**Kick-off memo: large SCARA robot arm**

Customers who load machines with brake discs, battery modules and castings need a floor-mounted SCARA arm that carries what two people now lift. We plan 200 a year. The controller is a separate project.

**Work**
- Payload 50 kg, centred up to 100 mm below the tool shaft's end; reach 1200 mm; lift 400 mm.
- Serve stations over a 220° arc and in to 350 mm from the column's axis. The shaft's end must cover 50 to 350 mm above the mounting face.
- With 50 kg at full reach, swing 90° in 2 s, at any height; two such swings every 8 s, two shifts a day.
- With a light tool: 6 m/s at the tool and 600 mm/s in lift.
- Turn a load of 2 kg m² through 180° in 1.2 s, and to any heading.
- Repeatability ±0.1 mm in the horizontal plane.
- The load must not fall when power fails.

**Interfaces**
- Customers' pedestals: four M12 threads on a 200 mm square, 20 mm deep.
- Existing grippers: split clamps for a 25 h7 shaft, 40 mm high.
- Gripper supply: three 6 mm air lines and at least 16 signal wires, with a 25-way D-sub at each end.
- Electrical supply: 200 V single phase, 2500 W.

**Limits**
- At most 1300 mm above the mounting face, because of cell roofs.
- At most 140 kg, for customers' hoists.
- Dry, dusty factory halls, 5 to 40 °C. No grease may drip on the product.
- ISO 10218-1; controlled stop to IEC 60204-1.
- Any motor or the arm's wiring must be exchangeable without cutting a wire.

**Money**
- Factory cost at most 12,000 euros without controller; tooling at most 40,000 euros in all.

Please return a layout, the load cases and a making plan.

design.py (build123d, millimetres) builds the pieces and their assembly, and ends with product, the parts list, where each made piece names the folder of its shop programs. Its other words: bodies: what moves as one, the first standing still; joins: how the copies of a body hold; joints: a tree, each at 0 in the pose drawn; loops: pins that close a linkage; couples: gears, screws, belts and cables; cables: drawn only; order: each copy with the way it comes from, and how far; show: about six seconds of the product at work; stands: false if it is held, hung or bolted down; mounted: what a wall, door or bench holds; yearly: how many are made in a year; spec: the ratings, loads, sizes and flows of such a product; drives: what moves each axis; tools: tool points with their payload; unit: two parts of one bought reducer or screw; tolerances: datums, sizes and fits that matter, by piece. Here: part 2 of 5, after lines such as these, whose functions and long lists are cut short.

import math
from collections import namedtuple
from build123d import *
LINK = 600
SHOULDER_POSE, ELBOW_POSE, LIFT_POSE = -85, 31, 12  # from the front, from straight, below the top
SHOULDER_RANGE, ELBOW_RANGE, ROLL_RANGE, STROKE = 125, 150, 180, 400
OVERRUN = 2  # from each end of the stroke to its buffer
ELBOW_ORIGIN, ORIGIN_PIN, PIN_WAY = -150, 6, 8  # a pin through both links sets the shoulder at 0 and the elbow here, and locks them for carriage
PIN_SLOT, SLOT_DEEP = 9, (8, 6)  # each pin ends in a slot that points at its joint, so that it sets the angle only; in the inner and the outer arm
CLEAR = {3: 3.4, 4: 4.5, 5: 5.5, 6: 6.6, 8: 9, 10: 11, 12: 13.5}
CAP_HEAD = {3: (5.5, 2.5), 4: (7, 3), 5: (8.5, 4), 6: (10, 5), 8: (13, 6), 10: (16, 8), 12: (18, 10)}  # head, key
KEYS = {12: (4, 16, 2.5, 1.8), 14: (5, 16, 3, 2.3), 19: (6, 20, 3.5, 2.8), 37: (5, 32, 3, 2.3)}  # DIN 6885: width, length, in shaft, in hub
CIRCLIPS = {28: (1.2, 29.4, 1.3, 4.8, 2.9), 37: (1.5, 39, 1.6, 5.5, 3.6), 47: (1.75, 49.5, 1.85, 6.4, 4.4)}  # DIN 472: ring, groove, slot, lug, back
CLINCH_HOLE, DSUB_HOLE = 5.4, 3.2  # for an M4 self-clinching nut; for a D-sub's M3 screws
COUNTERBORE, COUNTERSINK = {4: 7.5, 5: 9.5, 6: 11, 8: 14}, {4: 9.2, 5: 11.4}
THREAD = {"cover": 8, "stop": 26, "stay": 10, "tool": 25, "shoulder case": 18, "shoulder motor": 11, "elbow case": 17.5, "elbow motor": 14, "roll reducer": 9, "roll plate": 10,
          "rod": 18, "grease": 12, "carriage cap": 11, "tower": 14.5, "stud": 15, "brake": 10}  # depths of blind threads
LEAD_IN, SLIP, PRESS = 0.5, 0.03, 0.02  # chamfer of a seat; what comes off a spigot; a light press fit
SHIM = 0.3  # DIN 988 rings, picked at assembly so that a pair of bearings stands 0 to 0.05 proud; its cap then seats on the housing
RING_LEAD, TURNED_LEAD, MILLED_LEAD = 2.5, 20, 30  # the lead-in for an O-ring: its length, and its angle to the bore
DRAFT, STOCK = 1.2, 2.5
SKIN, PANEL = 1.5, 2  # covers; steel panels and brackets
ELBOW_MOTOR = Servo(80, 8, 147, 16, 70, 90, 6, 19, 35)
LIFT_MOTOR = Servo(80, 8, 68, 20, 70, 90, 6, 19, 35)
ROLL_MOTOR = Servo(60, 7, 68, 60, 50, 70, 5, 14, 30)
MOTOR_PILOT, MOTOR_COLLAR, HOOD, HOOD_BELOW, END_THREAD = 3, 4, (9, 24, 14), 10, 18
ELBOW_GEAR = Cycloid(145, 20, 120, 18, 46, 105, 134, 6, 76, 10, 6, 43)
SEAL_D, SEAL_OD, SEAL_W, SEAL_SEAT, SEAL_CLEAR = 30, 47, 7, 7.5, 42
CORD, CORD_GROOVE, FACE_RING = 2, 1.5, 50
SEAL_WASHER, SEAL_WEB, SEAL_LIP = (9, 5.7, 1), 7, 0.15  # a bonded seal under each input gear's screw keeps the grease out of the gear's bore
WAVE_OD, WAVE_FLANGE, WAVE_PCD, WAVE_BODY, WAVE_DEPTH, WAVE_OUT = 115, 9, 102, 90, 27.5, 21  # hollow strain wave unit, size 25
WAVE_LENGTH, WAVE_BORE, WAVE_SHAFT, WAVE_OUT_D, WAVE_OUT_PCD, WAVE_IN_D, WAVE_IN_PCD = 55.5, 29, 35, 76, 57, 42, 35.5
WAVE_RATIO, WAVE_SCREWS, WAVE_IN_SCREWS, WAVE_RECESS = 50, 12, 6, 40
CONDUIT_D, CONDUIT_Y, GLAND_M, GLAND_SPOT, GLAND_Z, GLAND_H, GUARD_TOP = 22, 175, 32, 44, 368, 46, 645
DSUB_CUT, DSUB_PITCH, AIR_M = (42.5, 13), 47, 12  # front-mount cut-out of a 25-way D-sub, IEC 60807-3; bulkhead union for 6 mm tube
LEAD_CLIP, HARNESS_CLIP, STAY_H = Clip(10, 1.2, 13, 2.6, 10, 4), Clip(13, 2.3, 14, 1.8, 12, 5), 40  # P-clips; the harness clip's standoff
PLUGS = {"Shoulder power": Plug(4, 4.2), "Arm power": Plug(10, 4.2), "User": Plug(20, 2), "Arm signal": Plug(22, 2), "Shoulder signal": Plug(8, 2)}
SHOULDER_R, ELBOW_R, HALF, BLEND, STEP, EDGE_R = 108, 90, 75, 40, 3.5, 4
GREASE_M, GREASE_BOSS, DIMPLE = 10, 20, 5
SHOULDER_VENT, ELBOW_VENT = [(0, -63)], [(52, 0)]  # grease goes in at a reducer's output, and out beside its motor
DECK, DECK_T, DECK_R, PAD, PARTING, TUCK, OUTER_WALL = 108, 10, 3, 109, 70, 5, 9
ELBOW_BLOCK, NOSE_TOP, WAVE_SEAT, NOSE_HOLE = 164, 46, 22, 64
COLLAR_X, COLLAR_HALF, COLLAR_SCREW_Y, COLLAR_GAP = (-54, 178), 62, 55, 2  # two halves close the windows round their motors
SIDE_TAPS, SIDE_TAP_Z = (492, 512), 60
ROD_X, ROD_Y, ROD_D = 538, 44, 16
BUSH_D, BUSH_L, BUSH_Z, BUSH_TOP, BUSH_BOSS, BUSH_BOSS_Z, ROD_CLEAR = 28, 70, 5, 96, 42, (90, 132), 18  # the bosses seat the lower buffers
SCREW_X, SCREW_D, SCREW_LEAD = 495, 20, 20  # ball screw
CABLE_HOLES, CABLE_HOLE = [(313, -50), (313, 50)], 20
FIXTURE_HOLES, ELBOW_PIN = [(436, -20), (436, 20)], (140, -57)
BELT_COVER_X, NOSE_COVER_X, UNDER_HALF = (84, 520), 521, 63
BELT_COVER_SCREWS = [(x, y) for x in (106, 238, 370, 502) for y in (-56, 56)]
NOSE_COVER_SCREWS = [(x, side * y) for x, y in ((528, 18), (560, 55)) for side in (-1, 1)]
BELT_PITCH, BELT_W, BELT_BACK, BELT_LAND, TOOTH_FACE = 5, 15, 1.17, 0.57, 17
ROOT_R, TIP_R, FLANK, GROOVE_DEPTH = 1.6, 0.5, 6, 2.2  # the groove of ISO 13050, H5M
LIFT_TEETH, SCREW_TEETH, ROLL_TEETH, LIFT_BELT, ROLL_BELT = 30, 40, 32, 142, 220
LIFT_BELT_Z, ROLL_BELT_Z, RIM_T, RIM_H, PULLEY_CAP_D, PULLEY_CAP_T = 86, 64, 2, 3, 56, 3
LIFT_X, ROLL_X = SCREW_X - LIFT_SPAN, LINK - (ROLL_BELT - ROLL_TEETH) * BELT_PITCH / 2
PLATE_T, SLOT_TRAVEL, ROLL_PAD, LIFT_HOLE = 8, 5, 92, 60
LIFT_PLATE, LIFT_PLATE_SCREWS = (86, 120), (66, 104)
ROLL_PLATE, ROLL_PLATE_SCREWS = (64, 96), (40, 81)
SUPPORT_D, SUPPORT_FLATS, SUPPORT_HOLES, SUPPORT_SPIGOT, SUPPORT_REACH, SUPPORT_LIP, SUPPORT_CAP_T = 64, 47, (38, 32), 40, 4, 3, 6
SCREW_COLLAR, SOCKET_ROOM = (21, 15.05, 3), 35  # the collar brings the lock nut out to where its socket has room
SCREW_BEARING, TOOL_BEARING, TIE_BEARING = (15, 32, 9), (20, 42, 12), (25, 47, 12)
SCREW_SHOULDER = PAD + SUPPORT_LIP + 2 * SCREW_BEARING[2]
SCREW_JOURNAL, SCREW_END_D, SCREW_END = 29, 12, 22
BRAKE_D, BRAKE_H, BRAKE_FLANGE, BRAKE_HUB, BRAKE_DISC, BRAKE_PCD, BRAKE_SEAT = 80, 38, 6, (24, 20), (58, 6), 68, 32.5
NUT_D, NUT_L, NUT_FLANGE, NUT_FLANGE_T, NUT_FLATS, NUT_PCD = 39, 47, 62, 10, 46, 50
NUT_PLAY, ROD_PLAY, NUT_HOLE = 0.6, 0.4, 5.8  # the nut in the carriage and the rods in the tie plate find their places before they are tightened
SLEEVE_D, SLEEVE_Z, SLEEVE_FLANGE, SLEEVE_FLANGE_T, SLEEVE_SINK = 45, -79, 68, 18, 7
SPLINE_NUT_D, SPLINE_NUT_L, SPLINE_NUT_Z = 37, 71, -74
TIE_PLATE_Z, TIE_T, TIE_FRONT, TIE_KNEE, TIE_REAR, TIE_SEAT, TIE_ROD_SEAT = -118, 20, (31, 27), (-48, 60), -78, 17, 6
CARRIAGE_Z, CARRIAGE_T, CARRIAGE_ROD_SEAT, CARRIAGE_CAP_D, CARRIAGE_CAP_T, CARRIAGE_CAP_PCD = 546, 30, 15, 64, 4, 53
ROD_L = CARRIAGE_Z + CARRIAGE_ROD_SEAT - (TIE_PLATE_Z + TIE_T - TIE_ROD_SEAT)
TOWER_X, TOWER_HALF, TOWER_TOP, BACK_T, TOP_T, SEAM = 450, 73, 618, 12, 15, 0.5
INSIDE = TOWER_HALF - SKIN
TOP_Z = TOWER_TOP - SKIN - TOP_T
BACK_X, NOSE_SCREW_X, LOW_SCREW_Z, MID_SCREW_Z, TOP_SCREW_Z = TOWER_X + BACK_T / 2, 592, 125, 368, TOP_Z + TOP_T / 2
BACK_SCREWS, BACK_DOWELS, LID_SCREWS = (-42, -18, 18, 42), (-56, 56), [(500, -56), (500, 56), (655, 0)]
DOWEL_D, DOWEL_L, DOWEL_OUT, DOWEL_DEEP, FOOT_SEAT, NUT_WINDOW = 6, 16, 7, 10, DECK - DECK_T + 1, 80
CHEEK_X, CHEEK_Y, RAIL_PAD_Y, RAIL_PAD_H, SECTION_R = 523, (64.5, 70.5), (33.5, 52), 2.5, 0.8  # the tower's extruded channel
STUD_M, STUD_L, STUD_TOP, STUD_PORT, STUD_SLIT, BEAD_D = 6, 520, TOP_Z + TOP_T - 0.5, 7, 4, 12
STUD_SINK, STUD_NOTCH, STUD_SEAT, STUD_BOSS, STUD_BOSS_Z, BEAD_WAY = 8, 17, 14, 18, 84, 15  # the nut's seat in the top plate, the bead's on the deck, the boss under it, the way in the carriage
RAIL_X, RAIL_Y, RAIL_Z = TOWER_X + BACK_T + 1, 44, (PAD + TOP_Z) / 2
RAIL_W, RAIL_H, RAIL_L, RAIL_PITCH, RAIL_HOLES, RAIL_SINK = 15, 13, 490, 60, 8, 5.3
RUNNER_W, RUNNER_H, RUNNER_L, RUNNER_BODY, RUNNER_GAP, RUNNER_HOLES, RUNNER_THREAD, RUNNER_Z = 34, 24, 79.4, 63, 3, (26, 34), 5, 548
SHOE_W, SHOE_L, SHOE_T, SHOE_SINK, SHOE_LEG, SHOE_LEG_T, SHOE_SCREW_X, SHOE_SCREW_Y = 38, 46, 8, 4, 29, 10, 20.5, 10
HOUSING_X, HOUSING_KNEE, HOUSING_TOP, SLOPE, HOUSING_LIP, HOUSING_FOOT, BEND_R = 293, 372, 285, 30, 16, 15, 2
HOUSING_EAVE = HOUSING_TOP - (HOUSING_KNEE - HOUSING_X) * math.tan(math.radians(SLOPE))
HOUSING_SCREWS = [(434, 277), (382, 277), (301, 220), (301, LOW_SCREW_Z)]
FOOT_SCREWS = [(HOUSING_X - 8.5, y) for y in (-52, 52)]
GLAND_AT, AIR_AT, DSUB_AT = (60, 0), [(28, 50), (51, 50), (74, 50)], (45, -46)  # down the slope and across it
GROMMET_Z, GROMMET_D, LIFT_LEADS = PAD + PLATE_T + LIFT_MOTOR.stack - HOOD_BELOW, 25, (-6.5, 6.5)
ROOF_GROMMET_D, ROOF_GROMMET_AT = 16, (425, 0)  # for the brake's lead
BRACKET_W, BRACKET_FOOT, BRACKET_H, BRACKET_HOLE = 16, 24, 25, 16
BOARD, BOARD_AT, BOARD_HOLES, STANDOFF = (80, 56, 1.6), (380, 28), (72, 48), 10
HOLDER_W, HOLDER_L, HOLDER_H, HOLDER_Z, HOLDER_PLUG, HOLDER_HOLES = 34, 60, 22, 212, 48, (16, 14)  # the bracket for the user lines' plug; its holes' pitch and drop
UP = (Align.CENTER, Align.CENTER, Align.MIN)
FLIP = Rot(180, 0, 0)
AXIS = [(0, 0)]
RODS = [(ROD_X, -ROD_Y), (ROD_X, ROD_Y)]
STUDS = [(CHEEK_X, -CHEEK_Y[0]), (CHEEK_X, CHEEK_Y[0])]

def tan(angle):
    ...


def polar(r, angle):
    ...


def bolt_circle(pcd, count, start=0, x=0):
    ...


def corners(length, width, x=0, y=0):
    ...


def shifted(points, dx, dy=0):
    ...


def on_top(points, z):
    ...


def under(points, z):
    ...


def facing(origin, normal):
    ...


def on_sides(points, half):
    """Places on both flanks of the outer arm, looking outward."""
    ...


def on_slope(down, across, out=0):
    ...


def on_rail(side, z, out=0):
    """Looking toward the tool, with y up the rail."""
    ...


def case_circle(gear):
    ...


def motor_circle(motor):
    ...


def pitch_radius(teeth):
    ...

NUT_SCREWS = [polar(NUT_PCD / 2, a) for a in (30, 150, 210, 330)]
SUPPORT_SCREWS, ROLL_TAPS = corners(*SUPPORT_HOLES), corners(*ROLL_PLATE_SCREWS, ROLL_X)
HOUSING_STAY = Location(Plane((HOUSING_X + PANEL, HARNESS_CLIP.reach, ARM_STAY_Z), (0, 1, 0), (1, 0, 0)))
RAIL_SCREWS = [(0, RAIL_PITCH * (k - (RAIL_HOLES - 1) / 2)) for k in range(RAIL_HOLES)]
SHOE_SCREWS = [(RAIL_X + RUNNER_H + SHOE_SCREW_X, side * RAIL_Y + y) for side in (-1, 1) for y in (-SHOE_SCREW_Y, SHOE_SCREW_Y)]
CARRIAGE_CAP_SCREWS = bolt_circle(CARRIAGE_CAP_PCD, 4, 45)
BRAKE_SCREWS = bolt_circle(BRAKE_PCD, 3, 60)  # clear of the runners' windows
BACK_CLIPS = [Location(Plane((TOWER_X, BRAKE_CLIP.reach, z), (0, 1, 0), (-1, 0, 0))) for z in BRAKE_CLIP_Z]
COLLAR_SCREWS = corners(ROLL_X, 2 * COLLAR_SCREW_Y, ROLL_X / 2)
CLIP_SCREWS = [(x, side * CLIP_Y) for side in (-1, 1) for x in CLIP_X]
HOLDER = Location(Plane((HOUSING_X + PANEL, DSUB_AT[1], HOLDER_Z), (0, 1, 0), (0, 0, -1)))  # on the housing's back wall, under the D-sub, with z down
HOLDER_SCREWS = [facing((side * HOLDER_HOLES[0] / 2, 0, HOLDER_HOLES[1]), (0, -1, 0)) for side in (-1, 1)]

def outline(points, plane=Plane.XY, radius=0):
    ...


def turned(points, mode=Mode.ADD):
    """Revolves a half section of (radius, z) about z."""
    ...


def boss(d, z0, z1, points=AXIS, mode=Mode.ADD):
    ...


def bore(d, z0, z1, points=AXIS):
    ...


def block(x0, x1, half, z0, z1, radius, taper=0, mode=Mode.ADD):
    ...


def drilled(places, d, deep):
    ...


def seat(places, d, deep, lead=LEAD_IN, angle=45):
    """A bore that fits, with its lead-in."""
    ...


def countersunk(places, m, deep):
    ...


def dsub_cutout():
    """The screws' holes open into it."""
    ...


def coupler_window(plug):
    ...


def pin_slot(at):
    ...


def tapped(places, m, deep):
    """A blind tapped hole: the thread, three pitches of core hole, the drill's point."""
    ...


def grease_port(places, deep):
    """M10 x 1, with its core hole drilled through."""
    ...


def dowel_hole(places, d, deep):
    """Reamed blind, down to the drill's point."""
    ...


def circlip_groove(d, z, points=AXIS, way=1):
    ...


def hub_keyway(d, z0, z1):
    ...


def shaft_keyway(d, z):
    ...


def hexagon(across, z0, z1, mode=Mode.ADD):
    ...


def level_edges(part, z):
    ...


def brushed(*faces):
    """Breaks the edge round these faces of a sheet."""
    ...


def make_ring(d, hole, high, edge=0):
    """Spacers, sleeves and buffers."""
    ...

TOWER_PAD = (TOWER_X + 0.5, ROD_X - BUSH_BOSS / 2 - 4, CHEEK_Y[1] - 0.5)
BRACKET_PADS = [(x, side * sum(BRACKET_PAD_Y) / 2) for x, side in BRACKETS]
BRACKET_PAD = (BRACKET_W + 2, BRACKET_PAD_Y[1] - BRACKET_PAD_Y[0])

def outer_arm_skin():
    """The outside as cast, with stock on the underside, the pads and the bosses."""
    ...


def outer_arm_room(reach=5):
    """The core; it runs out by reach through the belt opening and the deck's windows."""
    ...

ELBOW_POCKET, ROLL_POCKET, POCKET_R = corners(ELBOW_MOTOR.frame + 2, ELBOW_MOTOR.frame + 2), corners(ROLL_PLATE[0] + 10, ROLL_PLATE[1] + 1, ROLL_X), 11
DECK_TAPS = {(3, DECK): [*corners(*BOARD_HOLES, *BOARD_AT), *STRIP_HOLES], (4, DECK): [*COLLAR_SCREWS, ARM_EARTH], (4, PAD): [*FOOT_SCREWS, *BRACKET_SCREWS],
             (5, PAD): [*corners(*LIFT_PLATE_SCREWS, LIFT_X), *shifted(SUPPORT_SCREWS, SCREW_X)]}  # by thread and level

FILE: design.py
def make_outer_arm():
    gear, motor, nose, roof = ELBOW_GEAR, ELBOW_MOTOR, [(LINK, 0)], DECK - DECK_T
    with BuildPart() as arm:
        add(outer_arm_skin())
        add(outer_arm_room(), mode=Mode.SUBTRACT)
        block(-HALF - 30, LINK + HALF + 30, HALF + 30, -10, 0, 1, mode=Mode.SUBTRACT)  # underside
        block(LIFT_X - 50, TOWER_PAD[1] + 1, HALF, PAD, PAD + 5, 1, mode=Mode.SUBTRACT)  # pads
        bore(SUPPORT_D + 6, PAD, PAD + 5, [(SCREW_X, 0)])
        with Locations(*on_top(BRACKET_PADS, PAD)):
            Box(*BRACKET_PAD, 5, align=UP, mode=Mode.SUBTRACT)
        with BuildSketch(Plane.XY.offset(PAD)):  # seats of the cheeks' beads
            with Locations(*shifted(STUDS, -BEAD_D / 2)):
                SlotCenterToCenter(BEAD_D, STUD_SEAT)
        extrude(amount=BUSH_BOSS_Z[1] - PAD + 5, mode=Mode.SUBTRACT)
        bore(BUSH_BOSS + 4, BUSH_BOSS_Z[1], BUSH_BOSS_Z[1] + 5, RODS)
        # elbow drive
        seat(under(AXIS, 0), gear.pilot, gear.sunk + 1, RING_LEAD, MILLED_LEAD)
        seat(under(AXIS, gear.sunk + 1), SEAL_OD, SEAL_SEAT)
        bore(SEAL_CLEAR, 0, gear.motor)
        extrude(outline(ELBOW_POCKET, Plane.XY.offset(gear.motor), POCKET_R), 5, dir=(0, 0, 1), mode=Mode.SUBTRACT)
        seat(on_top(AXIS, gear.motor), motor.pilot, MOTOR_PILOT + 0.5)
        tapped(under(case_circle(gear), 0), gear.m, THREAD["elbow case"])
        tapped(on_top(motor_circle(motor), gear.motor), motor.m, THREAD["elbow motor"])
        grease_port(on_top(ELBOW_VENT, gear.motor + STOCK), gear.motor + STOCK - gear.sunk)
        # roll drive
        bore(WAVE_OD + 1, 0, WAVE_SEAT, nose)
        seat(under(nose, WAVE_SEAT), WAVE_BODY, NOSE_TOP - WAVE_SEAT + 1)
        tapped(under(bolt_circle(WAVE_PCD, WAVE_SCREWS, 15, LINK), WAVE_SEAT), 4, THREAD["roll reducer"])
        extrude(outline(ROLL_POCKET, Plane.XY.offset(ROLL_PAD), POCKET_R), 5, dir=(0, 0, -1), mode=Mode.SUBTRACT)
        tapped(under(ROLL_TAPS, ROLL_PAD), 5, THREAD["roll plate"])
        # lift drive and guides
        bore(LIFT_HOLE, roof - 1, PAD, [(LIFT_X, 0)])
        seat(on_top([(SCREW_X, 0)], PAD), SUPPORT_SPIGOT, PAD - roof + 1)
        seat(under(RODS, 0), BUSH_D, BUSH_TOP)  # from below, in one set-up with the roll reducer's pilot
        bore(ROD_CLEAR, BUSH_TOP, BUSH_BOSS_Z[1], RODS)
        circlip_groove(BUSH_D, BUSH_Z, RODS, -1)
        bore(CLEAR[6], roof - 1, PAD, [(BACK_X, y) for y in BACK_SCREWS])
        bore(COUNTERBORE[6], roof - 1, FOOT_SEAT, [(BACK_X, y) for y in BACK_SCREWS])
        dowel_hole(on_top([(BACK_X, y) for y in BACK_DOWELS], PAD), DOWEL_D, DOWEL_OUT + 0.5)  # blind, so that no pin drops on the belts
        tapped(on_top(STUDS, PAD), STUD_M, THREAD["stud"])
        # covers and wiring
        bore(CABLE_HOLE, roof - 1, DECK, CABLE_HOLES)
        bore(CLEAR[6], roof - 1, DECK, FIXTURE_HOLES)
        extrude(pin_slot(ELBOW_PIN), SLOT_DEEP[1], dir=(0, 0, 1), mode=Mode.SUBTRACT)
        for (m, _), points in DECK_TAPS.items():
            bore(m, roof - 1, PAD, points)
        bore(4, roof - 1, PAD, CLIP_SCREWS)
        tapped(under(BELT_COVER_SCREWS + NOSE_COVER_SCREWS, 0), 4, THREAD["cover"])
        drilled(on_sides([(x, SIDE_TAP_Z) for x in SIDE_TAPS], HALF), 4, OUTER_WALL + 4)  # for the user's brackets
    return arm.part


def make_belt_cover():
    with BuildPart() as cover:
        block(*BELT_COVER_X, UNDER_HALF, 0, SKIN, 4)
        brushed(*cover.faces().filter_by(Plane.XY))
        bore(CLEAR[4], 0, SKIN, BELT_COVER_SCREWS)
        bore(PIN_WAY, 0, SKIN, [ELBOW_PIN])
    return cover.part


def nose_plate(x, half, thick):
    """Square at x, round about the tool axis."""
    with BuildSketch() as plan:
        with BuildLine():
            Polyline((LINK, half), (x, half), (x, -half), (LINK, -half))
            ThreePointArc((LINK, -half), (LINK + half, 0), (LINK, half))
        make_face()
    extrude(plan.sketch, thick, dir=(0, 0, 1))


def make_nose_cover():
    with BuildPart() as cover:
        nose_plate(NOSE_COVER_X, UNDER_HALF, SKIN)
        bore(SLEEVE_FLANGE + 2, 0, SKIN, [(LINK, 0)])
        bore(ROD_D + 2, 0, SKIN, RODS)
        bore(CLEAR[4], 0, SKIN, NOSE_COVER_SCREWS)
    return cover.part


def motor_opening(motor):
    """An octagon, notched at +x for the leads and their hood."""
    a, b, notch = motor.frame / 2 + COLLAR_GAP, round(motor_flat(motor)) + COLLAR_GAP, HOOD[1] / 2 + 1
    half = [(a + HOOD[0], notch), (a, notch), (a, b), (b, a), (-b, a), (-a, b)]
    with BuildSketch(mode=Mode.PRIVATE) as opening:
        Polygon(*half, *[(x, -y) for x, y in half[::-1]], align=None)
        fillet(opening.vertices(), 1)
    return opening.sketch


def make_motor_collar():
    """One half; the other is the same, turned over. They draw off sideways, which opens the elbow's grease outlet."""
    with BuildPart() as collar:
        block(*COLLAR_X, COLLAR_HALF, 0, SKIN, 16)
        for place, motor in ((Location(), ELBOW_MOTOR), (Pos(ROLL_X, 0) * Rot(0, 0, 180), ROLL_MOTOR)):
            extrude(place * motor_opening(motor), SKIN, dir=(0, 0, 1), mode=Mode.SUBTRACT)
        bore(CLEAR[4], 0, SKIN, COLLAR_SCREWS)
        split(bisect_by=Plane.XZ.offset(-SEAM / 2), keep=Keep.BOTTOM)
        brushed(*collar.faces().filter_by(Plane.XY))
    return collar.part


# ---- Belt drives
def make_motor_plate(size, screws, motor):
    with BuildPart() as plate:
        with BuildSketch():
            RectangleRounded(*size, 6)
            with Locations(*corners(*screws)):
                SlotCenterToCenter(SLOT_TRAVEL, CLEAR[5], mode=Mode.SUBTRACT)  # the motor slides to tension its belt
        extrude(amount=PLATE_T)
        seat(on_top(AXIS, PLATE_T), motor.pilot, PLATE_T)
        bore(motor.m, 0, PLATE_T, motor_circle(motor))
    return plate.part


def make_lift_motor_plate():
    return make_motor_plate(LIFT_PLATE, LIFT_PLATE_SCREWS, LIFT_MOTOR)


def make_roll_motor_plate():
    return make_motor_plate(ROLL_PLATE, ROLL_PLATE_SCREWS, ROLL_MOTOR)


Pulley = namedtuple("Pulley", "teeth bore hub high rim")  # z = 0 at the free end of the teeth; the rim and the hub follow
LIFT_PULLEY = Pulley(LIFT_TEETH, LIFT_MOTOR.shaft, 32, PAD + PLATE_T - MOTOR_COLLAR - LIFT_BELT_Z + TOOTH_FACE / 2, RIM_T)
SCREW_PULLEY = Pulley(SCREW_TEETH, SCREW_END_D, 26, SCREW_SHOULDER - SCREW_JOURNAL - LIFT_BELT_Z + TOOTH_FACE / 2, RIM_T)
ROLL_PULLEY = Pulley(ROLL_TEETH, ROLL_MOTOR.shaft, 26, ROLL_PAD - MOTOR_COLLAR - ROLL_BELT_Z + TOOTH_FACE / 2, RIM_T)
WAVE_PULLEY = Pulley(ROLL_TEETH, WAVE_BORE - 2, 0, TOOTH_FACE + 4, 4)


def tip_radius(teeth):
    return pitch_radius(teeth) - BELT_LAND


def groove_side(teeth, inset=0):
    """The +y side of the groove at +x, inset toward its middle: where it leaves the tips, both ends of its flank, and its root."""
    r, along, across = tip_radius(teeth), Vector(*polar(1, FLANK)), Vector(*polar(1, FLANK + 90))
    root = Vector(r - GROOVE_DEPTH + ROOT_R, 0)
    start = root + across * (ROOT_R + TIP_R)
    corner = start + along * (math.sqrt((r - TIP_R) ** 2 - start.dot(across) ** 2) - start.dot(along))  # the centre of the tip's radius
    return [(p.X, p.Y) for p in (corner.normalized() * (r + inset), corner - across * (TIP_R + inset), root + across * (ROOT_R - inset), root - Vector(ROOT_R - inset, 0))]


def toothed_wheel(pulley):
    r, (*upper, root) = tip_radius(pulley.teeth), groove_side(pulley.teeth)
    lower = [(x, -y) for x, y in upper]
    with BuildSketch(mode=Mode.PRIVATE) as groove:
        with BuildLine():
            RadiusArc(upper[0], upper[1], TIP_R)
            Line(upper[1], upper[2])
            ThreePointArc(upper[2], root, lower[2])
            Line(lower[2], lower[1])
            RadiusArc(lower[1], lower[0], TIP_R)
            Polyline(lower[0], (r + 1, lower[0][1]), (r + 1, upper[0][1]), upper[0])
        make_face()
    with BuildSketch() as teeth:
        Circle(r)
        with PolarLocations(0, pulley.teeth):
            add(groove.sketch, mode=Mode.SUBTRACT)
    extrude(teeth.sketch, TOOTH_FACE)
    boss(2 * (r + RIM_H), TOOTH_FACE, TOOTH_FACE + pulley.rim)


def make_keyed_pulley(pulley):
    with BuildPart() as wheel:
        toothed_wheel(pulley)
        boss(pulley.hub, TOOTH_FACE, pulley.high)
        seat(on_top(AXIS, pulley.high), pulley.bore, pulley.high)
        hub_keyway(pulley.bore, 0, pulley.high)
    return wheel.part


def make_lift_motor_pulley():
    return make_keyed_pulley(LIFT_PULLEY)


def make_screw_pulley():
    return make_keyed_pulley(SCREW_PULLEY)


def make_roll_motor_pulley():
    return make_keyed_pulley(ROLL_PULLEY)


def make_reducer_pulley():
    with BuildPart() as wheel:
        toothed_wheel(WAVE_PULLEY)
        seat(on_top(AXIS, WAVE_PULLEY.high), WAVE_IN_D, WAVE_PULLEY.rim)
        bore(WAVE_PULLEY.bore, 0, WAVE_PULLEY.high)
        bore(CLEAR[3], 0, TOOTH_FACE, bolt_circle(WAVE_IN_PCD, WAVE_IN_SCREWS))
    return wheel.part


def make_pulley_flange():
    return make_ring(PULLEY_CAP_D, CLEAR[5], PULLEY_CAP_T)  # clamps the pulley and guides the belt


SCREW_FLANGE_D = math.ceil(2 * (tip_radius(SCREW_TEETH) + RIM_H))


def make_screw_pulley_flange():
    return make_ring(SCREW_FLANGE_D, CLEAR[5], PULLEY_CAP_T)


# ---- Lift
def bearing_land(size):
    """The diameter of a shoulder that touches the outer ring only."""
    return round(size[0] + 0.72 * (size[1] - size[0]))


SUPPORT_H = SCREW_SHOULDER + SHIM - PAD


def make_screw_support():
    high = SUPPORT_H
    with BuildPart() as support:
        boss(SUPPORT_D, 0, high)
        boss(SUPPORT_SPIGOT - SLIP, -SUPPORT_REACH, 0)
        chamfer(level_edges(support, -SUPPORT_REACH) + level_edges(support, high), LEAD_IN)
        Box(SUPPORT_D, SUPPORT_FLATS, 2 * high, mode=Mode.INTERSECT)  # the runners pass here
        seat(on_top(AXIS, high), SCREW_BEARING[1], 2 * SCREW_BEARING[2] + SHIM)
        bore(bearing_land(SCREW_BEARING), -SUPPORT_REACH, high)
        bore(SOCKET_ROOM, -SUPPORT_REACH, 0)
        bore(CLEAR[5], 0, high, SUPPORT_SCREWS)
    return support.part


def make_support_cap():
    with BuildPart() as cap:
        add(make_ring(SUPPORT_D, bearing_land(SCREW_BEARING), SUPPORT_CAP_T))
        Box(SUPPORT_D, SUPPORT_FLATS, 2 * SUPPORT_CAP_T, mode=Mode.INTERSECT)
        countersunk(on_top(SUPPORT_SCREWS, SUPPORT_CAP_T), 5, SUPPORT_CAP_T)
    return cap.part


SPACER = (BUSH_D - 1, BUSH_D - 5, BUSH_TOP - BUSH_Z - BUSH_L - 0.3)


def make_bush_spacer():
    return make_ring(*SPACER)


def make_guide_rod():
    with BuildPart() as rod:
        boss(ROD_D - 0.01, 0, ROD_L)  # h6
        chamfer(rod.edges().filter_by(GeomType.CIRCLE), LEAD_IN)
        tapped([Pos(0, 0, ROD_L), FLIP], 8, THREAD["rod"])
    return rod.part


TOOL_RODS = shifted(RODS, -LINK)
TIE_PLAN = [(TIE_FRONT[0], -TIE_FRONT[1]), TIE_FRONT, TIE_KNEE, (TIE_REAR, TIE_KNEE[1]), (TIE_REAR, -TIE_KNEE[1]), (TIE_KNEE[0], -TIE_KNEE[1])]
CARRIAGE_SIDE = [(-133, 23), (-101, 23), (-101, 62), (-50, 62), (33, 29)]  # its neck runs between the shoes, its wings lie on them
CARRIAGE_PLAN = [(x, -y) for x, y in CARRIAGE_SIDE] + CARRIAGE_SIDE[::-1]
TIE_CORNER, CARRIAGE_CORNER, TIE_SINK, CARRIAGE_SINK = 3, 8, 8.5, 4


def make_tie_plate():
    with BuildPart() as plate:
        extrude(outline(TIE_PLAN, radius=TIE_CORNER), TIE_T)
        seat(on_top(AXIS, TIE_T), TIE_BEARING[1], TIE_SEAT)
        bore(bearing_land(TIE_BEARING), 0, TIE_T)
        circlip_groove(TIE_BEARING[1], TIE_T - TIE_SEAT + TIE_BEARING[2])
        seat(on_top(TOOL_RODS, TIE_T), ROD_D + ROD_PLAY, TIE_ROD_SEAT)
        bore(CLEAR[8], 0, TIE_T, TOOL_RODS)
        bore(COUNTERBORE[8], 0, TIE_SINK, TOOL_RODS)
    return plate.part


def make_carriage():
    nut = [(SCREW_X - LINK, 0)]
    with BuildPart() as carriage:
        extrude(outline(CARRIAGE_PLAN, radius=CARRIAGE_CORNER), CARRIAGE_T)
        seat(on_top(AXIS, CARRIAGE_T), TOOL_BEARING[1], 2 * TOOL_BEARING[2] + SHIM)
        bore(bearing_land(TOOL_BEARING), 0, CARRIAGE_T)
        tapped(on_top(CARRIAGE_CAP_SCREWS, CARRIAGE_T), 4, THREAD["carriage cap"])
        seat(under(nut, 0), NUT_D + NUT_PLAY, CARRIAGE_T)
        bore(NUT_HOLE, 0, CARRIAGE_T, shifted(NUT_SCREWS, *nut[0]))  # the nut's screws are tightened from above
        bore(BEAD_WAY, 0, CARRIAGE_T, shifted(STUDS, -LINK))
        seat(under(TOOL_RODS, 0), ROD_D, CARRIAGE_ROD_SEAT)
        bore(CLEAR[8], 0, CARRIAGE_T, TOOL_RODS)
        bore(COUNTERBORE[8], CARRIAGE_T - CARRIAGE_SINK, CARRIAGE_T, TOOL_RODS)
        bore(CLEAR[6], 0, CARRIAGE_T, shifted(SHOE_SCREWS, -LINK))  # it finds its place on the shoes at the bottom of the stroke
    return carriage.part


SHOE_SEAT = CARRIAGE_Z - RUNNER_Z
SHOE_TAPS = [facing((x, SHOE_SEAT, SHOE_SCREW_X), (0, 1, 0)) for x in (-SHOE_SCREW_Y, SHOE_SCREW_Y)]


def make_carriage_shoe():
    """It lies on its runner at z = 0, with y up the rail."""
    with BuildPart() as shoe:
        block(-SHOE_W / 2, SHOE_W / 2, SHOE_L / 2, 0, SHOE_LEG, 1)
        with Locations((0, SHOE_SEAT + SHOE_L / 2, SHOE_T), (0, SHOE_SEAT - SHOE_LEG_T - SHOE_L / 2, SHOE_T)):
            Box(SHOE_W, SHOE_L, SHOE_LEG, align=UP, mode=Mode.SUBTRACT)
        bore(CLEAR[4], 0, SHOE_T, corners(*RUNNER_HOLES))
        bore(COUNTERBORE[4], SHOE_T - SHOE_SINK, SHOE_T, corners(*RUNNER_HOLES))
        drilled(SHOE_TAPS, 6, SHOE_LEG_T)
    return shoe.part


def make_carriage_cap():
    with BuildPart() as cap:
        add(make_ring(CARRIAGE_CAP_D, bearing_land(TOOL_BEARING), CARRIAGE_CAP_T))
        bore(CLEAR[4], 0, CARRIAGE_CAP_T, CARRIAGE_CAP_SCREWS)
    return cap.part


# 30 J from a full-speed overrun with 50 kg squeezes the lower pair by 6.5; metal meets after 9
LOWER_BUFFER = (36, ROD_D - 0.5, CARRIAGE_Z + LIFT_POSE - STROKE - OVERRUN - BUSH_BOSS_Z[1])
UPPER_BUFFER = (30, CAP_HEAD[8][0] - 0.5, TOP_Z - OVERRUN - LIFT_POSE - CARRIAGE_Z - CARRIAGE_T)


def make_lower_buffer():
    return make_ring(*LOWER_BUFFER)


def make_upper_buffer():
    return make_ring(*UPPER_BUFFER)


SLEEVE_TOP, SLEEVE_PILOT, SLEEVE_EDGE = WAVE_SEAT - WAVE_OUT, 0.8, 1


def make_tool_sleeve():
    neck, screws = SLEEVE_TOP - SLEEVE_FLANGE_T, bolt_circle(WAVE_OUT_PCD, WAVE_SCREWS, 15)
    with BuildPart() as sleeve:
        boss(SLEEVE_D, SLEEVE_Z, neck)
        boss(SLEEVE_FLANGE, neck, SLEEVE_TOP)
        chamfer(level_edges(sleeve, SLEEVE_Z), SLEEVE_EDGE)
        boss(WAVE_RECESS - SLIP, SLEEVE_TOP, SLEEVE_TOP + SLEEVE_PILOT)  # pilot in the reducer's output
        seat(under(AXIS, SLEEVE_Z), SPLINE_NUT_D, SLEEVE_TOP + 1 - SLEEVE_Z)
        circlip_groove(SPLINE_NUT_D, SPLINE_NUT_Z, way=-1)
        circlip_groove(SPLINE_NUT_D, SPLINE_NUT_Z + SPLINE_NUT_L)
        hub_keyway(SPLINE_NUT_D, SLEEVE_Z, SLEEVE_TOP + 1)
        bore(CLEAR[4], neck, SLEEVE_TOP, screws)
        bore(COUNTERBORE[4], neck, neck + SLEEVE_SINK, screws)
    return sleeve.part


# ---- Tower
BACK_H = TOP_Z - PAD


TOWER_SIDE = [(TOWER_X, INSIDE), (TOWER_X + BACK_T, INSIDE), (TOWER_X + BACK_T + 2, CHEEK_Y[1]), (CHEEK_X, CHEEK_Y[1]), (CHEEK_X, CHEEK_Y[0]), (TOWER_X + BACK_T, CHEEK_Y[0]),
              *[(TOWER_X + BACK_T + high, RAIL_PAD_Y[k]) for high, k in ((0, 1), (RAIL_PAD_H, 1), (RAIL_PAD_H, 0), (0, 0))]]
RAIL_TAPS = [Pos(-BACK_X, 0, -PAD) * on_rail(side, RAIL_Z) * Pos(*at) for side in (-1, 1) for at in RAIL_SCREWS]


def tower_section():
    """Each cheek ends in a bead, with an open port for its stud."""
    with BuildSketch(mode=Mode.PRIVATE) as section:
        Polygon(*shifted([(x, -y) for x, y in TOWER_SIDE] + TOWER_SIDE[::-1], -BACK_X), align=None)
        with Locations(*shifted(STUDS, -BACK_X)):
            Circle(BEAD_D / 2)
            Circle(STUD_PORT / 2, mode=Mode.SUBTRACT)
            Rectangle(BEAD_D, STUD_SLIT, align=(Align.MIN, Align.CENTER), mode=Mode.SUBTRACT)
        fillet(section.vertices().filter_by(lambda v: abs(v.X + BACK_X - CHEEK_X) > 0.1), SECTION_R)
    return section.sketch


def make_tower_bracket():
    """A channel whose web is the tower's back wall; it stands on z = 0."""
    with BuildPart() as wall:
        extrude(tower_section(), BACK_H, dir=(0, 0, 1))
        with Locations(*[(RAIL_X - BACK_X, side * (RAIL_Y + 1), 0) for side in (-1, 1)]):  # the rails' seats, each with a shoulder on its inner side
            Box(RAIL_PAD_H, RAIL_W + 2, BACK_H, align=(Align.MIN, Align.CENTER, Align.MIN), mode=Mode.SUBTRACT)
        tapped(RAIL_TAPS, 4, THREAD["cover"])
        tapped([Pos(-BACK_X, 0, -PAD) * at for at in BACK_CLIPS], 4, THREAD["cover"])
        for end, z in ((under, 0), (on_top, BACK_H)):
            tapped(end([(0, y) for y in BACK_SCREWS], z), 6, THREAD["tower"])
        dowel_hole(under([(0, y) for y in BACK_DOWELS], 0), DOWEL_D, DOWEL_DEEP)
        tapped(on_sides([(0, z - PAD) for z in (LOW_SCREW_Z, MID_SCREW_Z)], INSIDE), 4, THREAD["cover"])
    return wall.part


TOP_SINK, TOP_SEAT, FLOAT = 7, 13.5, 0.7  # the screw's top bearing floats above its shoulder
RUNNER_WINDOWS = [outline(corners(RUNNER_H + 1, SHOE_W, RAIL_X + (RUNNER_H + RUNNER_GAP) / 2, side * RAIL_Y), radius=3) for side in (-1, 1)]
STUD_NOTCHES = [SlotCenterPoint((x, math.copysign(INSIDE, y)), (x, y), STUD_NOTCH) for x, y in STUDS]


def make_top_plate():
    """It has no dowels: it finds its place on the ball screw's bearing, and is then clamped."""
    with BuildPart() as plate:
        nose_plate(TOWER_X, INSIDE, TOP_T)
        seat(on_top([(SCREW_X, 0)], TOP_T), SCREW_BEARING[1], TOP_SEAT)
        bore(bearing_land(SCREW_BEARING), 0, TOP_T, [(SCREW_X, 0)])
        bore(NUT_WINDOW, 0, TOP_T, [(LINK, 0)])  # reaches the tool shaft's lock nut
        for window in RUNNER_WINDOWS:  # the runners enter them in an overrun
            extrude(window, TOP_T, mode=Mode.SUBTRACT)
        bore(CLEAR[6], 0, TOP_T, [(BACK_X, y) for y in BACK_SCREWS])
        bore(COUNTERBORE[6], TOP_T - TOP_SINK, TOP_T, [(BACK_X, y) for y in BACK_SCREWS])
        bore(STUD_PORT, 0, TOP_T, STUDS)
        for notch in STUD_NOTCHES:  # the studs' nuts lie under the lid
            extrude(Pos(0, 0, TOP_T) * notch, STUD_SINK, dir=(0, 0, -1), mode=Mode.SUBTRACT)
        bore(4, 0, TOP_T, LID_SCREWS)
        tapped(on_top(shifted(BRAKE_SCREWS, SCREW_X), TOP_T), 4, THREAD["brake"])
        tapped(on_sides([(x, TOP_T / 2) for x in (BACK_X, NOSE_SCREW_X)], INSIDE), 4, THREAD["cover"])
    return plate.part


TOWER_SCREWS = [(BACK_X, z) for z in (LOW_SCREW_Z, MID_SCREW_Z, TOP_SCREW_Z)] + [(NOSE_SCREW_X, z) for z in (LOW_SCREW_Z, TOP_SCREW_Z)]
TOWER_COVER_H = TOWER_TOP - SKIN - PAD - SEAM


def make_tower_cover():
    with BuildPart() as cover:
        nose_plate(TOWER_X, TOWER_HALF, TOWER_COVER_H)
        with BuildPart(mode=Mode.SUBTRACT):
            nose_plate(TOWER_X, INSIDE, TOWER_COVER_H)
        brushed(*cover.faces().filter_by(Plane.XY), *cover.faces().filter_by(Plane.YZ))
        drilled(on_sides([(x, z - PAD - SEAM) for x, z in TOWER_SCREWS], TOWER_HALF), CLEAR[4], SKIN + 1)
    return cover.part


def make_tower_lid():
    with BuildPart() as lid:
        nose_plate(TOWER_X, TOWER_HALF, SKIN)
        brushed(*lid.faces().filter_by(Plane.XY))
        bore(CLEAR[4], 0, SKIN, LID_SCREWS)
        bore(BRAKE_D + 2, 0, SKIN, [(SCREW_X, 0)])
        with Locations((TOWER_X - 1, 0, 0)):  # lets the lid lift off past the brake's lead
            Box(SCREW_X - TOWER_X, 8, SKIN, align=(Align.MIN, Align.CENTER, Align.MIN), mode=Mode.SUBTRACT)
    return lid.part


def bent_angle(width, foot, high):
    """The upright's outer face lies on y = 0, the foot runs toward y = foot."""
    inner = math.copysign(PANEL, foot)
    with BuildSketch(Plane.YZ) as section:
        Polygon((foot, 0), (0, 0), (0, high), (inner, high), (inner, PANEL), (foot, PANEL), align=None)
        round_corners(section, {(0, 0): BEND_R + PANEL, (inner, PANEL): BEND_R})
    extrude(section.sketch, width / 2, both=True)


def make_cover_bracket():
    with BuildPart() as bracket:
        bent_angle(BRACKET_W, -BRACKET_FOOT, BRACKET_H)
        bore(CLEAR[4], 0, PANEL, [(0, -BRACKET_HOLE)])
        drilled([facing((0, 0, LOW_SCREW_Z - PAD), (0, 1, 0))], CLINCH_HOLE, PANEL + 1)
    return bracket.part


def make_plug_bracket():
    with BuildPart() as bracket:
        bent_angle(HOLDER_W, HOLDER_L, HOLDER_H)
        with Locations((0, HOLDER_PLUG)):
            Box(*coupler_window(PLUGS["User"])[::-1], PANEL, align=UP, mode=Mode.SUBTRACT)
        drilled(HOLDER_SCREWS, CLINCH_HOLE, PANEL + 1)
    return bracket.part


def round_corners(sketch, radii):
    for (x, y), radius in radii.items():
        fillet(sketch.vertices().sort_by_distance((x, y, 0))[0], radius)


# ---- Cable housing: one strip makes roof, slope, back and foot; each of the first three has a lip on both sides
OUTER_BEND = BEND_R + PANEL
KNEE_SET, EAVE_SET = OUTER_BEND * tan(SLOPE / 2), OUTER_BEND * tan(45 - SLOPE / 2)
SLOPE_L = (HOUSING_KNEE - HOUSING_X) / math.cos(math.radians(SLOPE))
STRIP_HALF, LIP_RELIEF = INSIDE - OUTER_BEND, 1
# each flat: where it starts, with +x along it and +z outward; its length; half the bend at each end
HOUSING_FLATS = [(Pos(TOWER_X - SEAM, 0, HOUSING_TOP) * Rot(0, 0, 180), TOWER_X - SEAM - HOUSING_KNEE - KNEE_SET, 0, SLOPE / 2),
                 (on_slope(KNEE_SET, 0) * Rot(0, 0, 180), SLOPE_L - KNEE_SET - EAVE_SET, SLOPE / 2, 45 - SLOPE / 2),
                 (Pos(HOUSING_X, 0, HOUSING_EAVE - EAVE_SET) * Rot(0, -90, 0) * Rot(0, 0, 180), HOUSING_EAVE - EAVE_SET - PAD - OUTER_BEND, 45 - SLOPE / 2, 0)]


def housing_lip(length, first, last):
    """Both lips of one flat, mitred toward its neighbours."""
    x0, x1, leg = LIP_RELIEF, length - LIP_RELIEF, HOUSING_LIP - OUTER_BEND
    with BuildPart() as lips:
        with BuildSketch(Plane.YZ.offset(x0)) as section:
            Polygon((-INSIDE, -HOUSING_LIP), (PANEL - INSIDE, -HOUSING_LIP), (PANEL - INSIDE, -PANEL), (INSIDE - PANEL, -PANEL),
                    (INSIDE - PANEL, -HOUSING_LIP), (INSIDE, -HOUSING_LIP), (INSIDE, 0), (-INSIDE, 0), align=None)
            round_corners(section, {(side * y, z): r for side in (-1, 1) for y, z, r in ((INSIDE, 0, OUTER_BEND), (INSIDE - PANEL, -PANEL, BEND_R))})
        extrude(amount=x1 - x0, dir=(1, 0, 0))
        view = [(x0, 1), (x0, -OUTER_BEND), (x0 + leg * tan(first), -HOUSING_LIP), (x1 - leg * tan(last), -HOUSING_LIP), (x1, -OUTER_BEND), (x1, 1)]
        extrude(outline(view, Plane.XZ), HALF, both=True, mode=Mode.INTERSECT)
    return lips.part

def make_cable_housing():
    knee, eave, heel = (HOUSING_KNEE, HOUSING_TOP), (HOUSING_X, HOUSING_EAVE), (HOUSING_X, PAD + PANEL)
    knee_in = (HOUSING_KNEE + PANEL * tan(SLOPE / 2), HOUSING_TOP - PANEL)
    eave_in, heel_out = (HOUSING_X + PANEL, HOUSING_EAVE - PANEL * tan(45 - SLOPE / 2)), (HOUSING_X + PANEL, PAD)
    front, toe = TOWER_X - SEAM, HOUSING_X - HOUSING_FOOT
    with BuildPart() as housing:
        with BuildSketch(Plane.XZ) as section:
            Polygon((front, HOUSING_TOP), knee, eave, heel, (toe, PAD + PANEL), (toe, PAD), heel_out, eave_in, knee_in, (front, HOUSING_TOP - PANEL), align=None)
            round_corners(section, {knee: OUTER_BEND, eave: OUTER_BEND, heel_out: OUTER_BEND, knee_in: BEND_R, eave_in: BEND_R, heel: BEND_R})
        extrude(amount=STRIP_HALF, both=True)
        for place, *flat in HOUSING_FLATS:
            with Locations(place):
                add(housing_lip(*flat))
        drilled([on_slope(*GLAND_AT)], GLAND_M + 0.4, PANEL + 1)
        drilled([on_slope(*at) for at in AIR_AT], AIR_M + 0.4, PANEL + 1)
        drilled([HOUSING_STAY], CLEAR[HARNESS_CLIP.m], PANEL + 1)
        with BuildSketch(Plane(on_slope(*DSUB_AT))):
            add(dsub_cutout())
        extrude(amount=-PANEL - 1, mode=Mode.SUBTRACT)
        drilled([facing((HOUSING_X, 0, GROMMET_Z), (-1, 0, 0))], GROMMET_D, PANEL + 1)
        drilled(on_top([ROOF_GROMMET_AT], HOUSING_TOP), ROOF_GROMMET_D, PANEL + 1)
        drilled(on_sides(HOUSING_SCREWS, INSIDE), CLINCH_HOLE, PANEL + 0.5)
        drilled([HOLDER * at * Pos(0, 0, PANEL) for at in HOLDER_SCREWS], CLEAR[4], PANEL + 1)
        bore(CLEAR[4], PAD, PAD + PANEL, FOOT_SCREWS)
    return housing.part


SIDE_PLAN = [(HOUSING_X, PAD + SEAM), (TOWER_X - SEAM, PAD + SEAM), (TOWER_X - SEAM, HOUSING_TOP), (HOUSING_KNEE, HOUSING_TOP), (HOUSING_X, HOUSING_EAVE)]
SIDE_SCREWS = [*HOUSING_SCREWS, (HOUSING_SCREWS[0][0], LOW_SCREW_Z)]


def make_housing_side():
    with BuildPart() as side:
        extrude(outline(SIDE_PLAN, radius=2), SKIN)
        bore(CLEAR[4], 0, SKIN, SIDE_SCREWS)
    return side.part


def make_junction_board():
    with BuildPart() as board:
        Box(*BOARD, align=UP)
        bore(3.2, 0, BOARD[2], corners(*BOARD_HOLES))
    return board.part


# ---- Bought: screws and other standard parts
def shank(m, length):
    turned([(0, -length), (m / 2 - 0.5, -length), (m / 2, 0.5 - length), (m / 2, 0), (0, 0)])


def make_cap_screw(m, length):
    head, key = CAP_HEAD[m]
    with BuildPart() as screw:
        shank(m, length)
        turned([(0, 0), (head / 2, 0), (head / 2, 0.9 * m), (head / 2 - 0.1 * m, m), (0, m)])
        hexagon(key, 0.45 * m, m, Mode.SUBTRACT)
    return screw.part


def make_button_screw(m, length):
    with BuildPart() as screw:
        shank(m, length)
        with BuildSketch(Plane.XZ):
            with BuildLine():
                Polyline((0.39 * m, 0.55 * m), (0, 0.55 * m), (0, 0), (0.95 * m, 0), (0.95 * m, 0.08 * m))
                RadiusArc((0.95 * m, 0.08 * m), (0.39 * m, 0.55 * m), -1.1 * m)
            make_face()
        revolve(axis=Axis.Z)
        hexagon(0.625 * m, 0.2 * m, m, Mode.SUBTRACT)
    return screw.part


def make_earthing_screw():
    """M4 x 8 with a captive toothed washer, which bonds a cover to its casting."""
    with BuildPart() as screw:
        add(make_toothed_washer())
        with Locations((0, 0, TOOTHED_T)):
            add(make_button_screw(4, 8))
    return screw.part


def make_countersunk_screw(m, length):
    with BuildPart() as screw:
        turned([(0, -length), (m / 2 - 0.4, -length), (m / 2, 0.4 - length), (m / 2, -0.62 * m), (1.12 * m, 0), (0, 0)])
        hexagon(0.625 * m, -0.45 * m, 0, Mode.SUBTRACT)
    return screw.part


def make_dowel(d, length):
    with BuildPart() as pin:
        boss(d, 0, length)
        chamfer(pin.edges().filter_by(GeomType.CIRCLE), 0.6)
    return pin.part


def make_stud():
    with BuildPart() as stud:
        shank(STUD_M, STUD_L)
    return stud.part


def make_shim(size, hole):
    return make_ring(size[1] - 0.1, hole, SHIM)  # on the outer ring of a bearing of this size


def make_diamond_pin(d, length):
    """The lower half is pressed in; the upper slides, on two lands at +x and -x."""
    with BuildPart() as pin:
        boss(d + 0.02, 0, length / 2)
        boss(d - SLIP, length / 2, length)
        chamfer(level_edges(pin, 0) + level_edges(pin, length), 0.6)
        for side in (-1, 1):
            relief = [(-d / 2, side * 0.8), (0, side * 0.4 * d), (d / 2, side * 0.8), (d / 2, side * d), (-d / 2, side * d)]
            extrude(outline(relief, Plane.XY.offset(length / 2)), length / 2, dir=(0, 0, 1), mode=Mode.SUBTRACT)
    return pin.part


def make_key(d):
    width, length, *_ = KEYS[d]
    with BuildPart() as key:
        with BuildSketch():
            SlotOverall(length, width)
        extrude(amount=width)
    return key.part


def make_bore_circlip(d):
    thick, groove, _, lug, back = CIRCLIPS[d]
    r = groove / 2
    with BuildPart() as ring:
        with BuildSketch():
            Circle(r)
            with Locations((0, -0.2 * back)):
                Circle(r - 0.8 * back, mode=Mode.SUBTRACT)
            with Locations((-4.8, lug / 2 + 1 - r), (4.8, lug / 2 + 1 - r)):
                Circle(lug / 2)
                Circle(1, mode=Mode.SUBTRACT)
            Circle(r, mode=Mode.INTERSECT)
            Rectangle(5.4, groove, align=(Align.CENTER, Align.MAX), mode=Mode.SUBTRACT)
        extrude(amount=thick)
    return ring.part


def make_shaft_circlip():
    with BuildPart() as ring:  # DIN 471, 15 x 1
        with BuildSketch():
            with Locations((0, 0.4)):
                Circle(8.9)
            with Locations((-3.3, -8.2), (3.3, -8.2)):
                Circle(1.9)
                Circle(0.8, mode=Mode.SUBTRACT)
            Circle(14.3 / 2, mode=Mode.SUBTRACT)
            Rectangle(3.3, 12, align=(Align.CENTER, Align.MAX), mode=Mode.SUBTRACT)
        extrude(amount=1)
    return ring.part


def make_o_ring(hole):
    with BuildPart() as ring:
        Torus((hole + CORD) / 2, CORD / 2)
    return ring.part


def make_shaft_seal():
    """The air side lies on z = 0."""
    r, h, w = SEAL_D / 2, (SEAL_OD - SEAL_D) / 2, SEAL_W
    case = [(0.93, 0), (1, 0.1), (1, 0.9), (0.93, 1), (0.76, 1), (0.72, 0.95), (0.72, 0.28)]
    lip = [(0.3, 0.28), (0.25, 0.42), (0.4, 0.6), (0.36, 0.88), (0.23, 0.95), (0, 0.72), (0.205, 0.28), (0.22, 0)]
    with BuildPart() as seal:
        turned([(r + a * h, b * w) for a, b in case] + [(r + a * w, b * w) for a, b in lip])
    return seal.part


def make_seal_washer_ring():
    return make_ring(SEAL_WASHER[0], SEAL_WEB, SEAL_WASHER[2])


def make_seal_washer_lip():
    """As it stands free; the screw's head presses it flush with its ring."""
    _, hole, thick = SEAL_WASHER
    r0, r1 = hole / 2, SEAL_WEB / 2 - 0.01
    side = [(r0, 0.3 * thick), (r0 + (r1 - r0) / 4, -SEAL_LIP), ((r0 + r1) / 2, -SEAL_LIP), (r1, 0)]
    with BuildPart() as lip:
        turned(side + [(r, thick - z) for r, z in side[::-1]])
    return lip.part


def make_grease_plug():
    with BuildPart() as plug:  # DIN 906, M10 x 1; it seals in its thread
        shank(GREASE_M, 8)
        hexagon(5, -4, 0, Mode.SUBTRACT)
    return plug.part


RING_EDGE, RACEWAY = 0.4, 0.8


def inner_land(size):
    return size[0] + 0.32 * (size[1] - size[0])


def make_inner_ring(size):
    r0, r1, w = size[0] / 2, inner_land(size) / 2, size[2]
    with BuildPart() as ring:
        turned([(r0 + RING_EDGE, 0), (r1, 0), (r1, w), (r0 + RING_EDGE, w), (r0, w - RING_EDGE), (r0, RING_EDGE)])
        turned(corners(2 * RACEWAY, 0.4 * w, r1, w / 2), Mode.SUBTRACT)
    return ring.part


def make_outer_ring(size):
    """With the balls and seals, which lie a little below the faces."""
    r0, r1, r2, w = inner_land(size) / 2 + 0.05, bearing_land(size) / 2, size[1] / 2, size[2]
    with BuildPart() as ring:
        turned([(r0, 0.3), (r1, 0.3), (r1, 0), (r2 - RING_EDGE, 0), (r2, RING_EDGE), (r2, w - RING_EDGE), (r2 - RING_EDGE, w), (r1, w), (r1, w - 0.3), (r0, w - 0.3)])
        turned(corners(2 * RACEWAY, 0.4 * w - 0.1, r0, w / 2))
    return ring.part


def make_bearing_nut(size, d, high):
    """Its land lies on z = 0."""
    with BuildPart() as nut:
        boss(inner_land(size), 0, 1)
        boss(d, 1, high)
        bore(size[0], 0, high)
        with PolarLocations(d / 2, 4):
            Box(4, 4, 3 * high, mode=Mode.SUBTRACT)
    return nut.part


def make_panel_nut(m, across, high):
    with BuildPart() as nut:
        hexagon(across, 0, high)
        bore(m, 0, high)
    return nut.part


def make_hex_nut(m, across, high):
    with BuildPart() as nut:
        add(make_panel_nut(m, across, high))
        edge = across / 2 * (1 / math.cos(math.radians(30)) - 1)
        turned([(0, 0), (across / 2, 0), (across / 2 + 2 * edge, 1.6 * edge), (across / 2 + 2 * edge, high - 1.6 * edge), (across / 2, high), (0, high)], Mode.INTERSECT)
    return nut.part


def make_clinch_nut():
    with BuildPart() as nut:  # M4
        turned([(2, -0.9), (CLINCH_HOLE / 2, -0.9), (CLINCH_HOLE / 2, 0), (3.95, 0), (3.95, 2), (2, 2)])
    return nut.part


def make_linear_bush():
    with BuildPart() as bush:
        add(make_ring(BUSH_D, ROD_D + 0.04, BUSH_L, 0.5))
        for z in (8.5, BUSH_L - 10.1):  # grooves for retaining rings
            turned(corners(1, 1.6, BUSH_D / 2, z + 0.8), Mode.SUBTRACT)
        for z in (0, BUSH_L - 0.8):  # the end seals lie inside the sleeve
            bore(22, z, z + 0.8)
    return bush.part


def rail_section(length, play=0):
    """Along y, on z = 0."""
    half, waist = RAIL_W / 2 + play, RAIL_W / 2 - 2 + play
    side = [(half, 0), (half, 6), (waist, 7.5), (waist, 9), (half, 10.5), (half, RAIL_H + play)]
    with BuildPart(mode=Mode.PRIVATE) as bar:
        extrude(outline(side + [(-x, z) for x, z in side[::-1]], Plane.XZ), length / 2, both=True)
    return bar.part


def make_profile_rail():
    with BuildPart() as rail:
        add(rail_section(RAIL_L))
        bore(CLEAR[4], 0, RAIL_H, RAIL_SCREWS)
        bore(COUNTERBORE[4], RAIL_H - RAIL_SINK, RAIL_H, RAIL_SCREWS)
    return rail.part


def make_runner():
    with BuildPart() as runner:
        block(-RUNNER_W / 2, RUNNER_W / 2, RUNNER_BODY / 2, RUNNER_GAP, RUNNER_H, 0.3)
        block(0.5 - RUNNER_W / 2, RUNNER_W / 2 - 0.5, RUNNER_L / 2, RUNNER_GAP, RUNNER_H - 1, 1)  # end caps
        add(rail_section(RUNNER_L, 0.05), mode=Mode.SUBTRACT)
        bore(4, RUNNER_H - RUNNER_THREAD, RUNNER_H, corners(*RUNNER_HOLES))
    return runner.part


# ---- Bought: servo motors. The flange's face lies on z = 0, the shaft points down, the leads leave at +x
def motor_flat(motor):
    return polar(motor.pcd / 2, 45)[0] - CAP_HEAD[motor.m][0] / 2 - 1.2


def motor_section(motor, z, grow=0):
    """Square, with the corners scooped for the screws."""
    flat = motor_flat(motor)
    with BuildSketch(Plane.XY.offset(z)) as section:
        Rectangle(motor.frame + grow, motor.frame + grow)
        with Locations(*corners(2 * flat + 40, 2 * flat + 40)):
            RectangleRounded(40, 40, CAP_HEAD[motor.m][0] / 2 + 1.2, mode=Mode.SUBTRACT)
        fillet(section.vertices().filter_by(lambda v: max(abs(v.X), abs(v.Y)) > (motor.frame + grow) / 2 - 0.01), 2)
    return section.sketch


def rotor_size(motor):
    return round(0.55 * motor.frame)


def make_motor_stator(motor):
    with BuildPart() as stator:
        with BuildSketch():
            Rectangle(motor.frame, motor.frame)
            Circle(motor.pcd / 2 + motor.m + 0.5, mode=Mode.INTERSECT)
        extrude(amount=motor.flange)
        extrude(motor_section(motor, motor.flange), motor.stack - motor.flange)
        boss(motor.pilot - SLIP, -MOTOR_PILOT, 0)
        with Locations((motor.frame / 2, 0, motor.stack - HOOD_BELOW)):
            Box(*HOOD, align=(Align.MIN, Align.CENTER, Align.CENTER))
        bore(CLEAR[motor.m], 0, motor.flange, motor_circle(motor))
        bore(motor.shaft + 4.06, -MOTOR_PILOT, motor.stack)
        bore(rotor_size(motor) + 1, 10, motor.stack - 8)
    return stator.part


def motor_key_z(motor):
    return KEYS[motor.shaft][1] / 2 + 3 - motor.reach


def make_motor_rotor(motor):
    end = motor.stack
    with BuildPart() as rotor:
        boss(motor.shaft, -motor.reach, 0)
        chamfer(level_edges(rotor, -motor.reach), LEAD_IN)
        boss(motor.shaft + 4, -MOTOR_COLLAR, end + 10)
        boss(rotor_size(motor), 11, motor.stack - 9)  # magnets
        boss(motor.shaft + 14, end + 2, end + 10)  # the resolver's rotor
        shaft_keyway(motor.shaft, motor_key_z(motor))
        tapped(under(AXIS, -motor.reach), 5, END_THREAD)
    return rotor.part


def make_motor_resolver(motor):
    z = motor.stack
    with BuildPart() as cap:
        extrude(motor_section(motor, z, 2 if motor == ROLL_MOTOR else 0), motor.cap)
        chamfer(level_edges(cap, z + motor.cap), 1)
        bore(motor.shaft + 15, z, z + 11)
    return cap.part


def make_cable_tie(motor):
    """Round a motor and its leads."""
    a, b = motor.frame / 2, motor_flat(motor)
    with BuildPart() as tie:
        with BuildSketch():
            loop = Polygon((a + 8, -9), (a + 8, 9), (a, b), (b, a), (-b, a), (-a, b), (-a, -b), (-b, -a), (b, -a), (a, -b), align=None, mode=Mode.PRIVATE)
            offset(loop, 1.3)
            with Locations((-a - 3, b - 4) if motor == ELBOW_MOTOR else (a + 4.5, 2 - b)):
                Rectangle(6, 8)  # head
            add(loop, mode=Mode.SUBTRACT)
        extrude(amount=4.8)
    return tie.part


# ---- Bought: planetary-cycloidal reducers. The flange seats on z = 0, the motor is below, the output above
def case_ring_z(gear):
    return -gear.sunk / 2


def make_reducer_case(gear):
    r = gear.output / 2 + 0.3
    with BuildPart() as case:
        boss(gear.pilot - SLIP, -gear.sunk, gear.high - 6)
        chamfer(case.edges().filter_by(GeomType.CIRCLE), 1)
        boss(gear.od, 0, gear.flange)
        turned([(0, -gear.sunk), (r, -gear.sunk), (r, 0), (r - 5, 0), (r - 5, gear.flange), (r, gear.flange), (r, gear.high), (0, gear.high)], Mode.SUBTRACT)  # pin ring between the main bearings
        turned(corners(2 * CORD_GROOVE, 2.7, gear.pilot / 2, case_ring_z(gear)), Mode.SUBTRACT)
        bore(CLEAR[gear.m], 0, gear.flange, case_circle(gear))
    return case.part


def output_thread(gear):
    return 1.5 * gear.out_m + 2
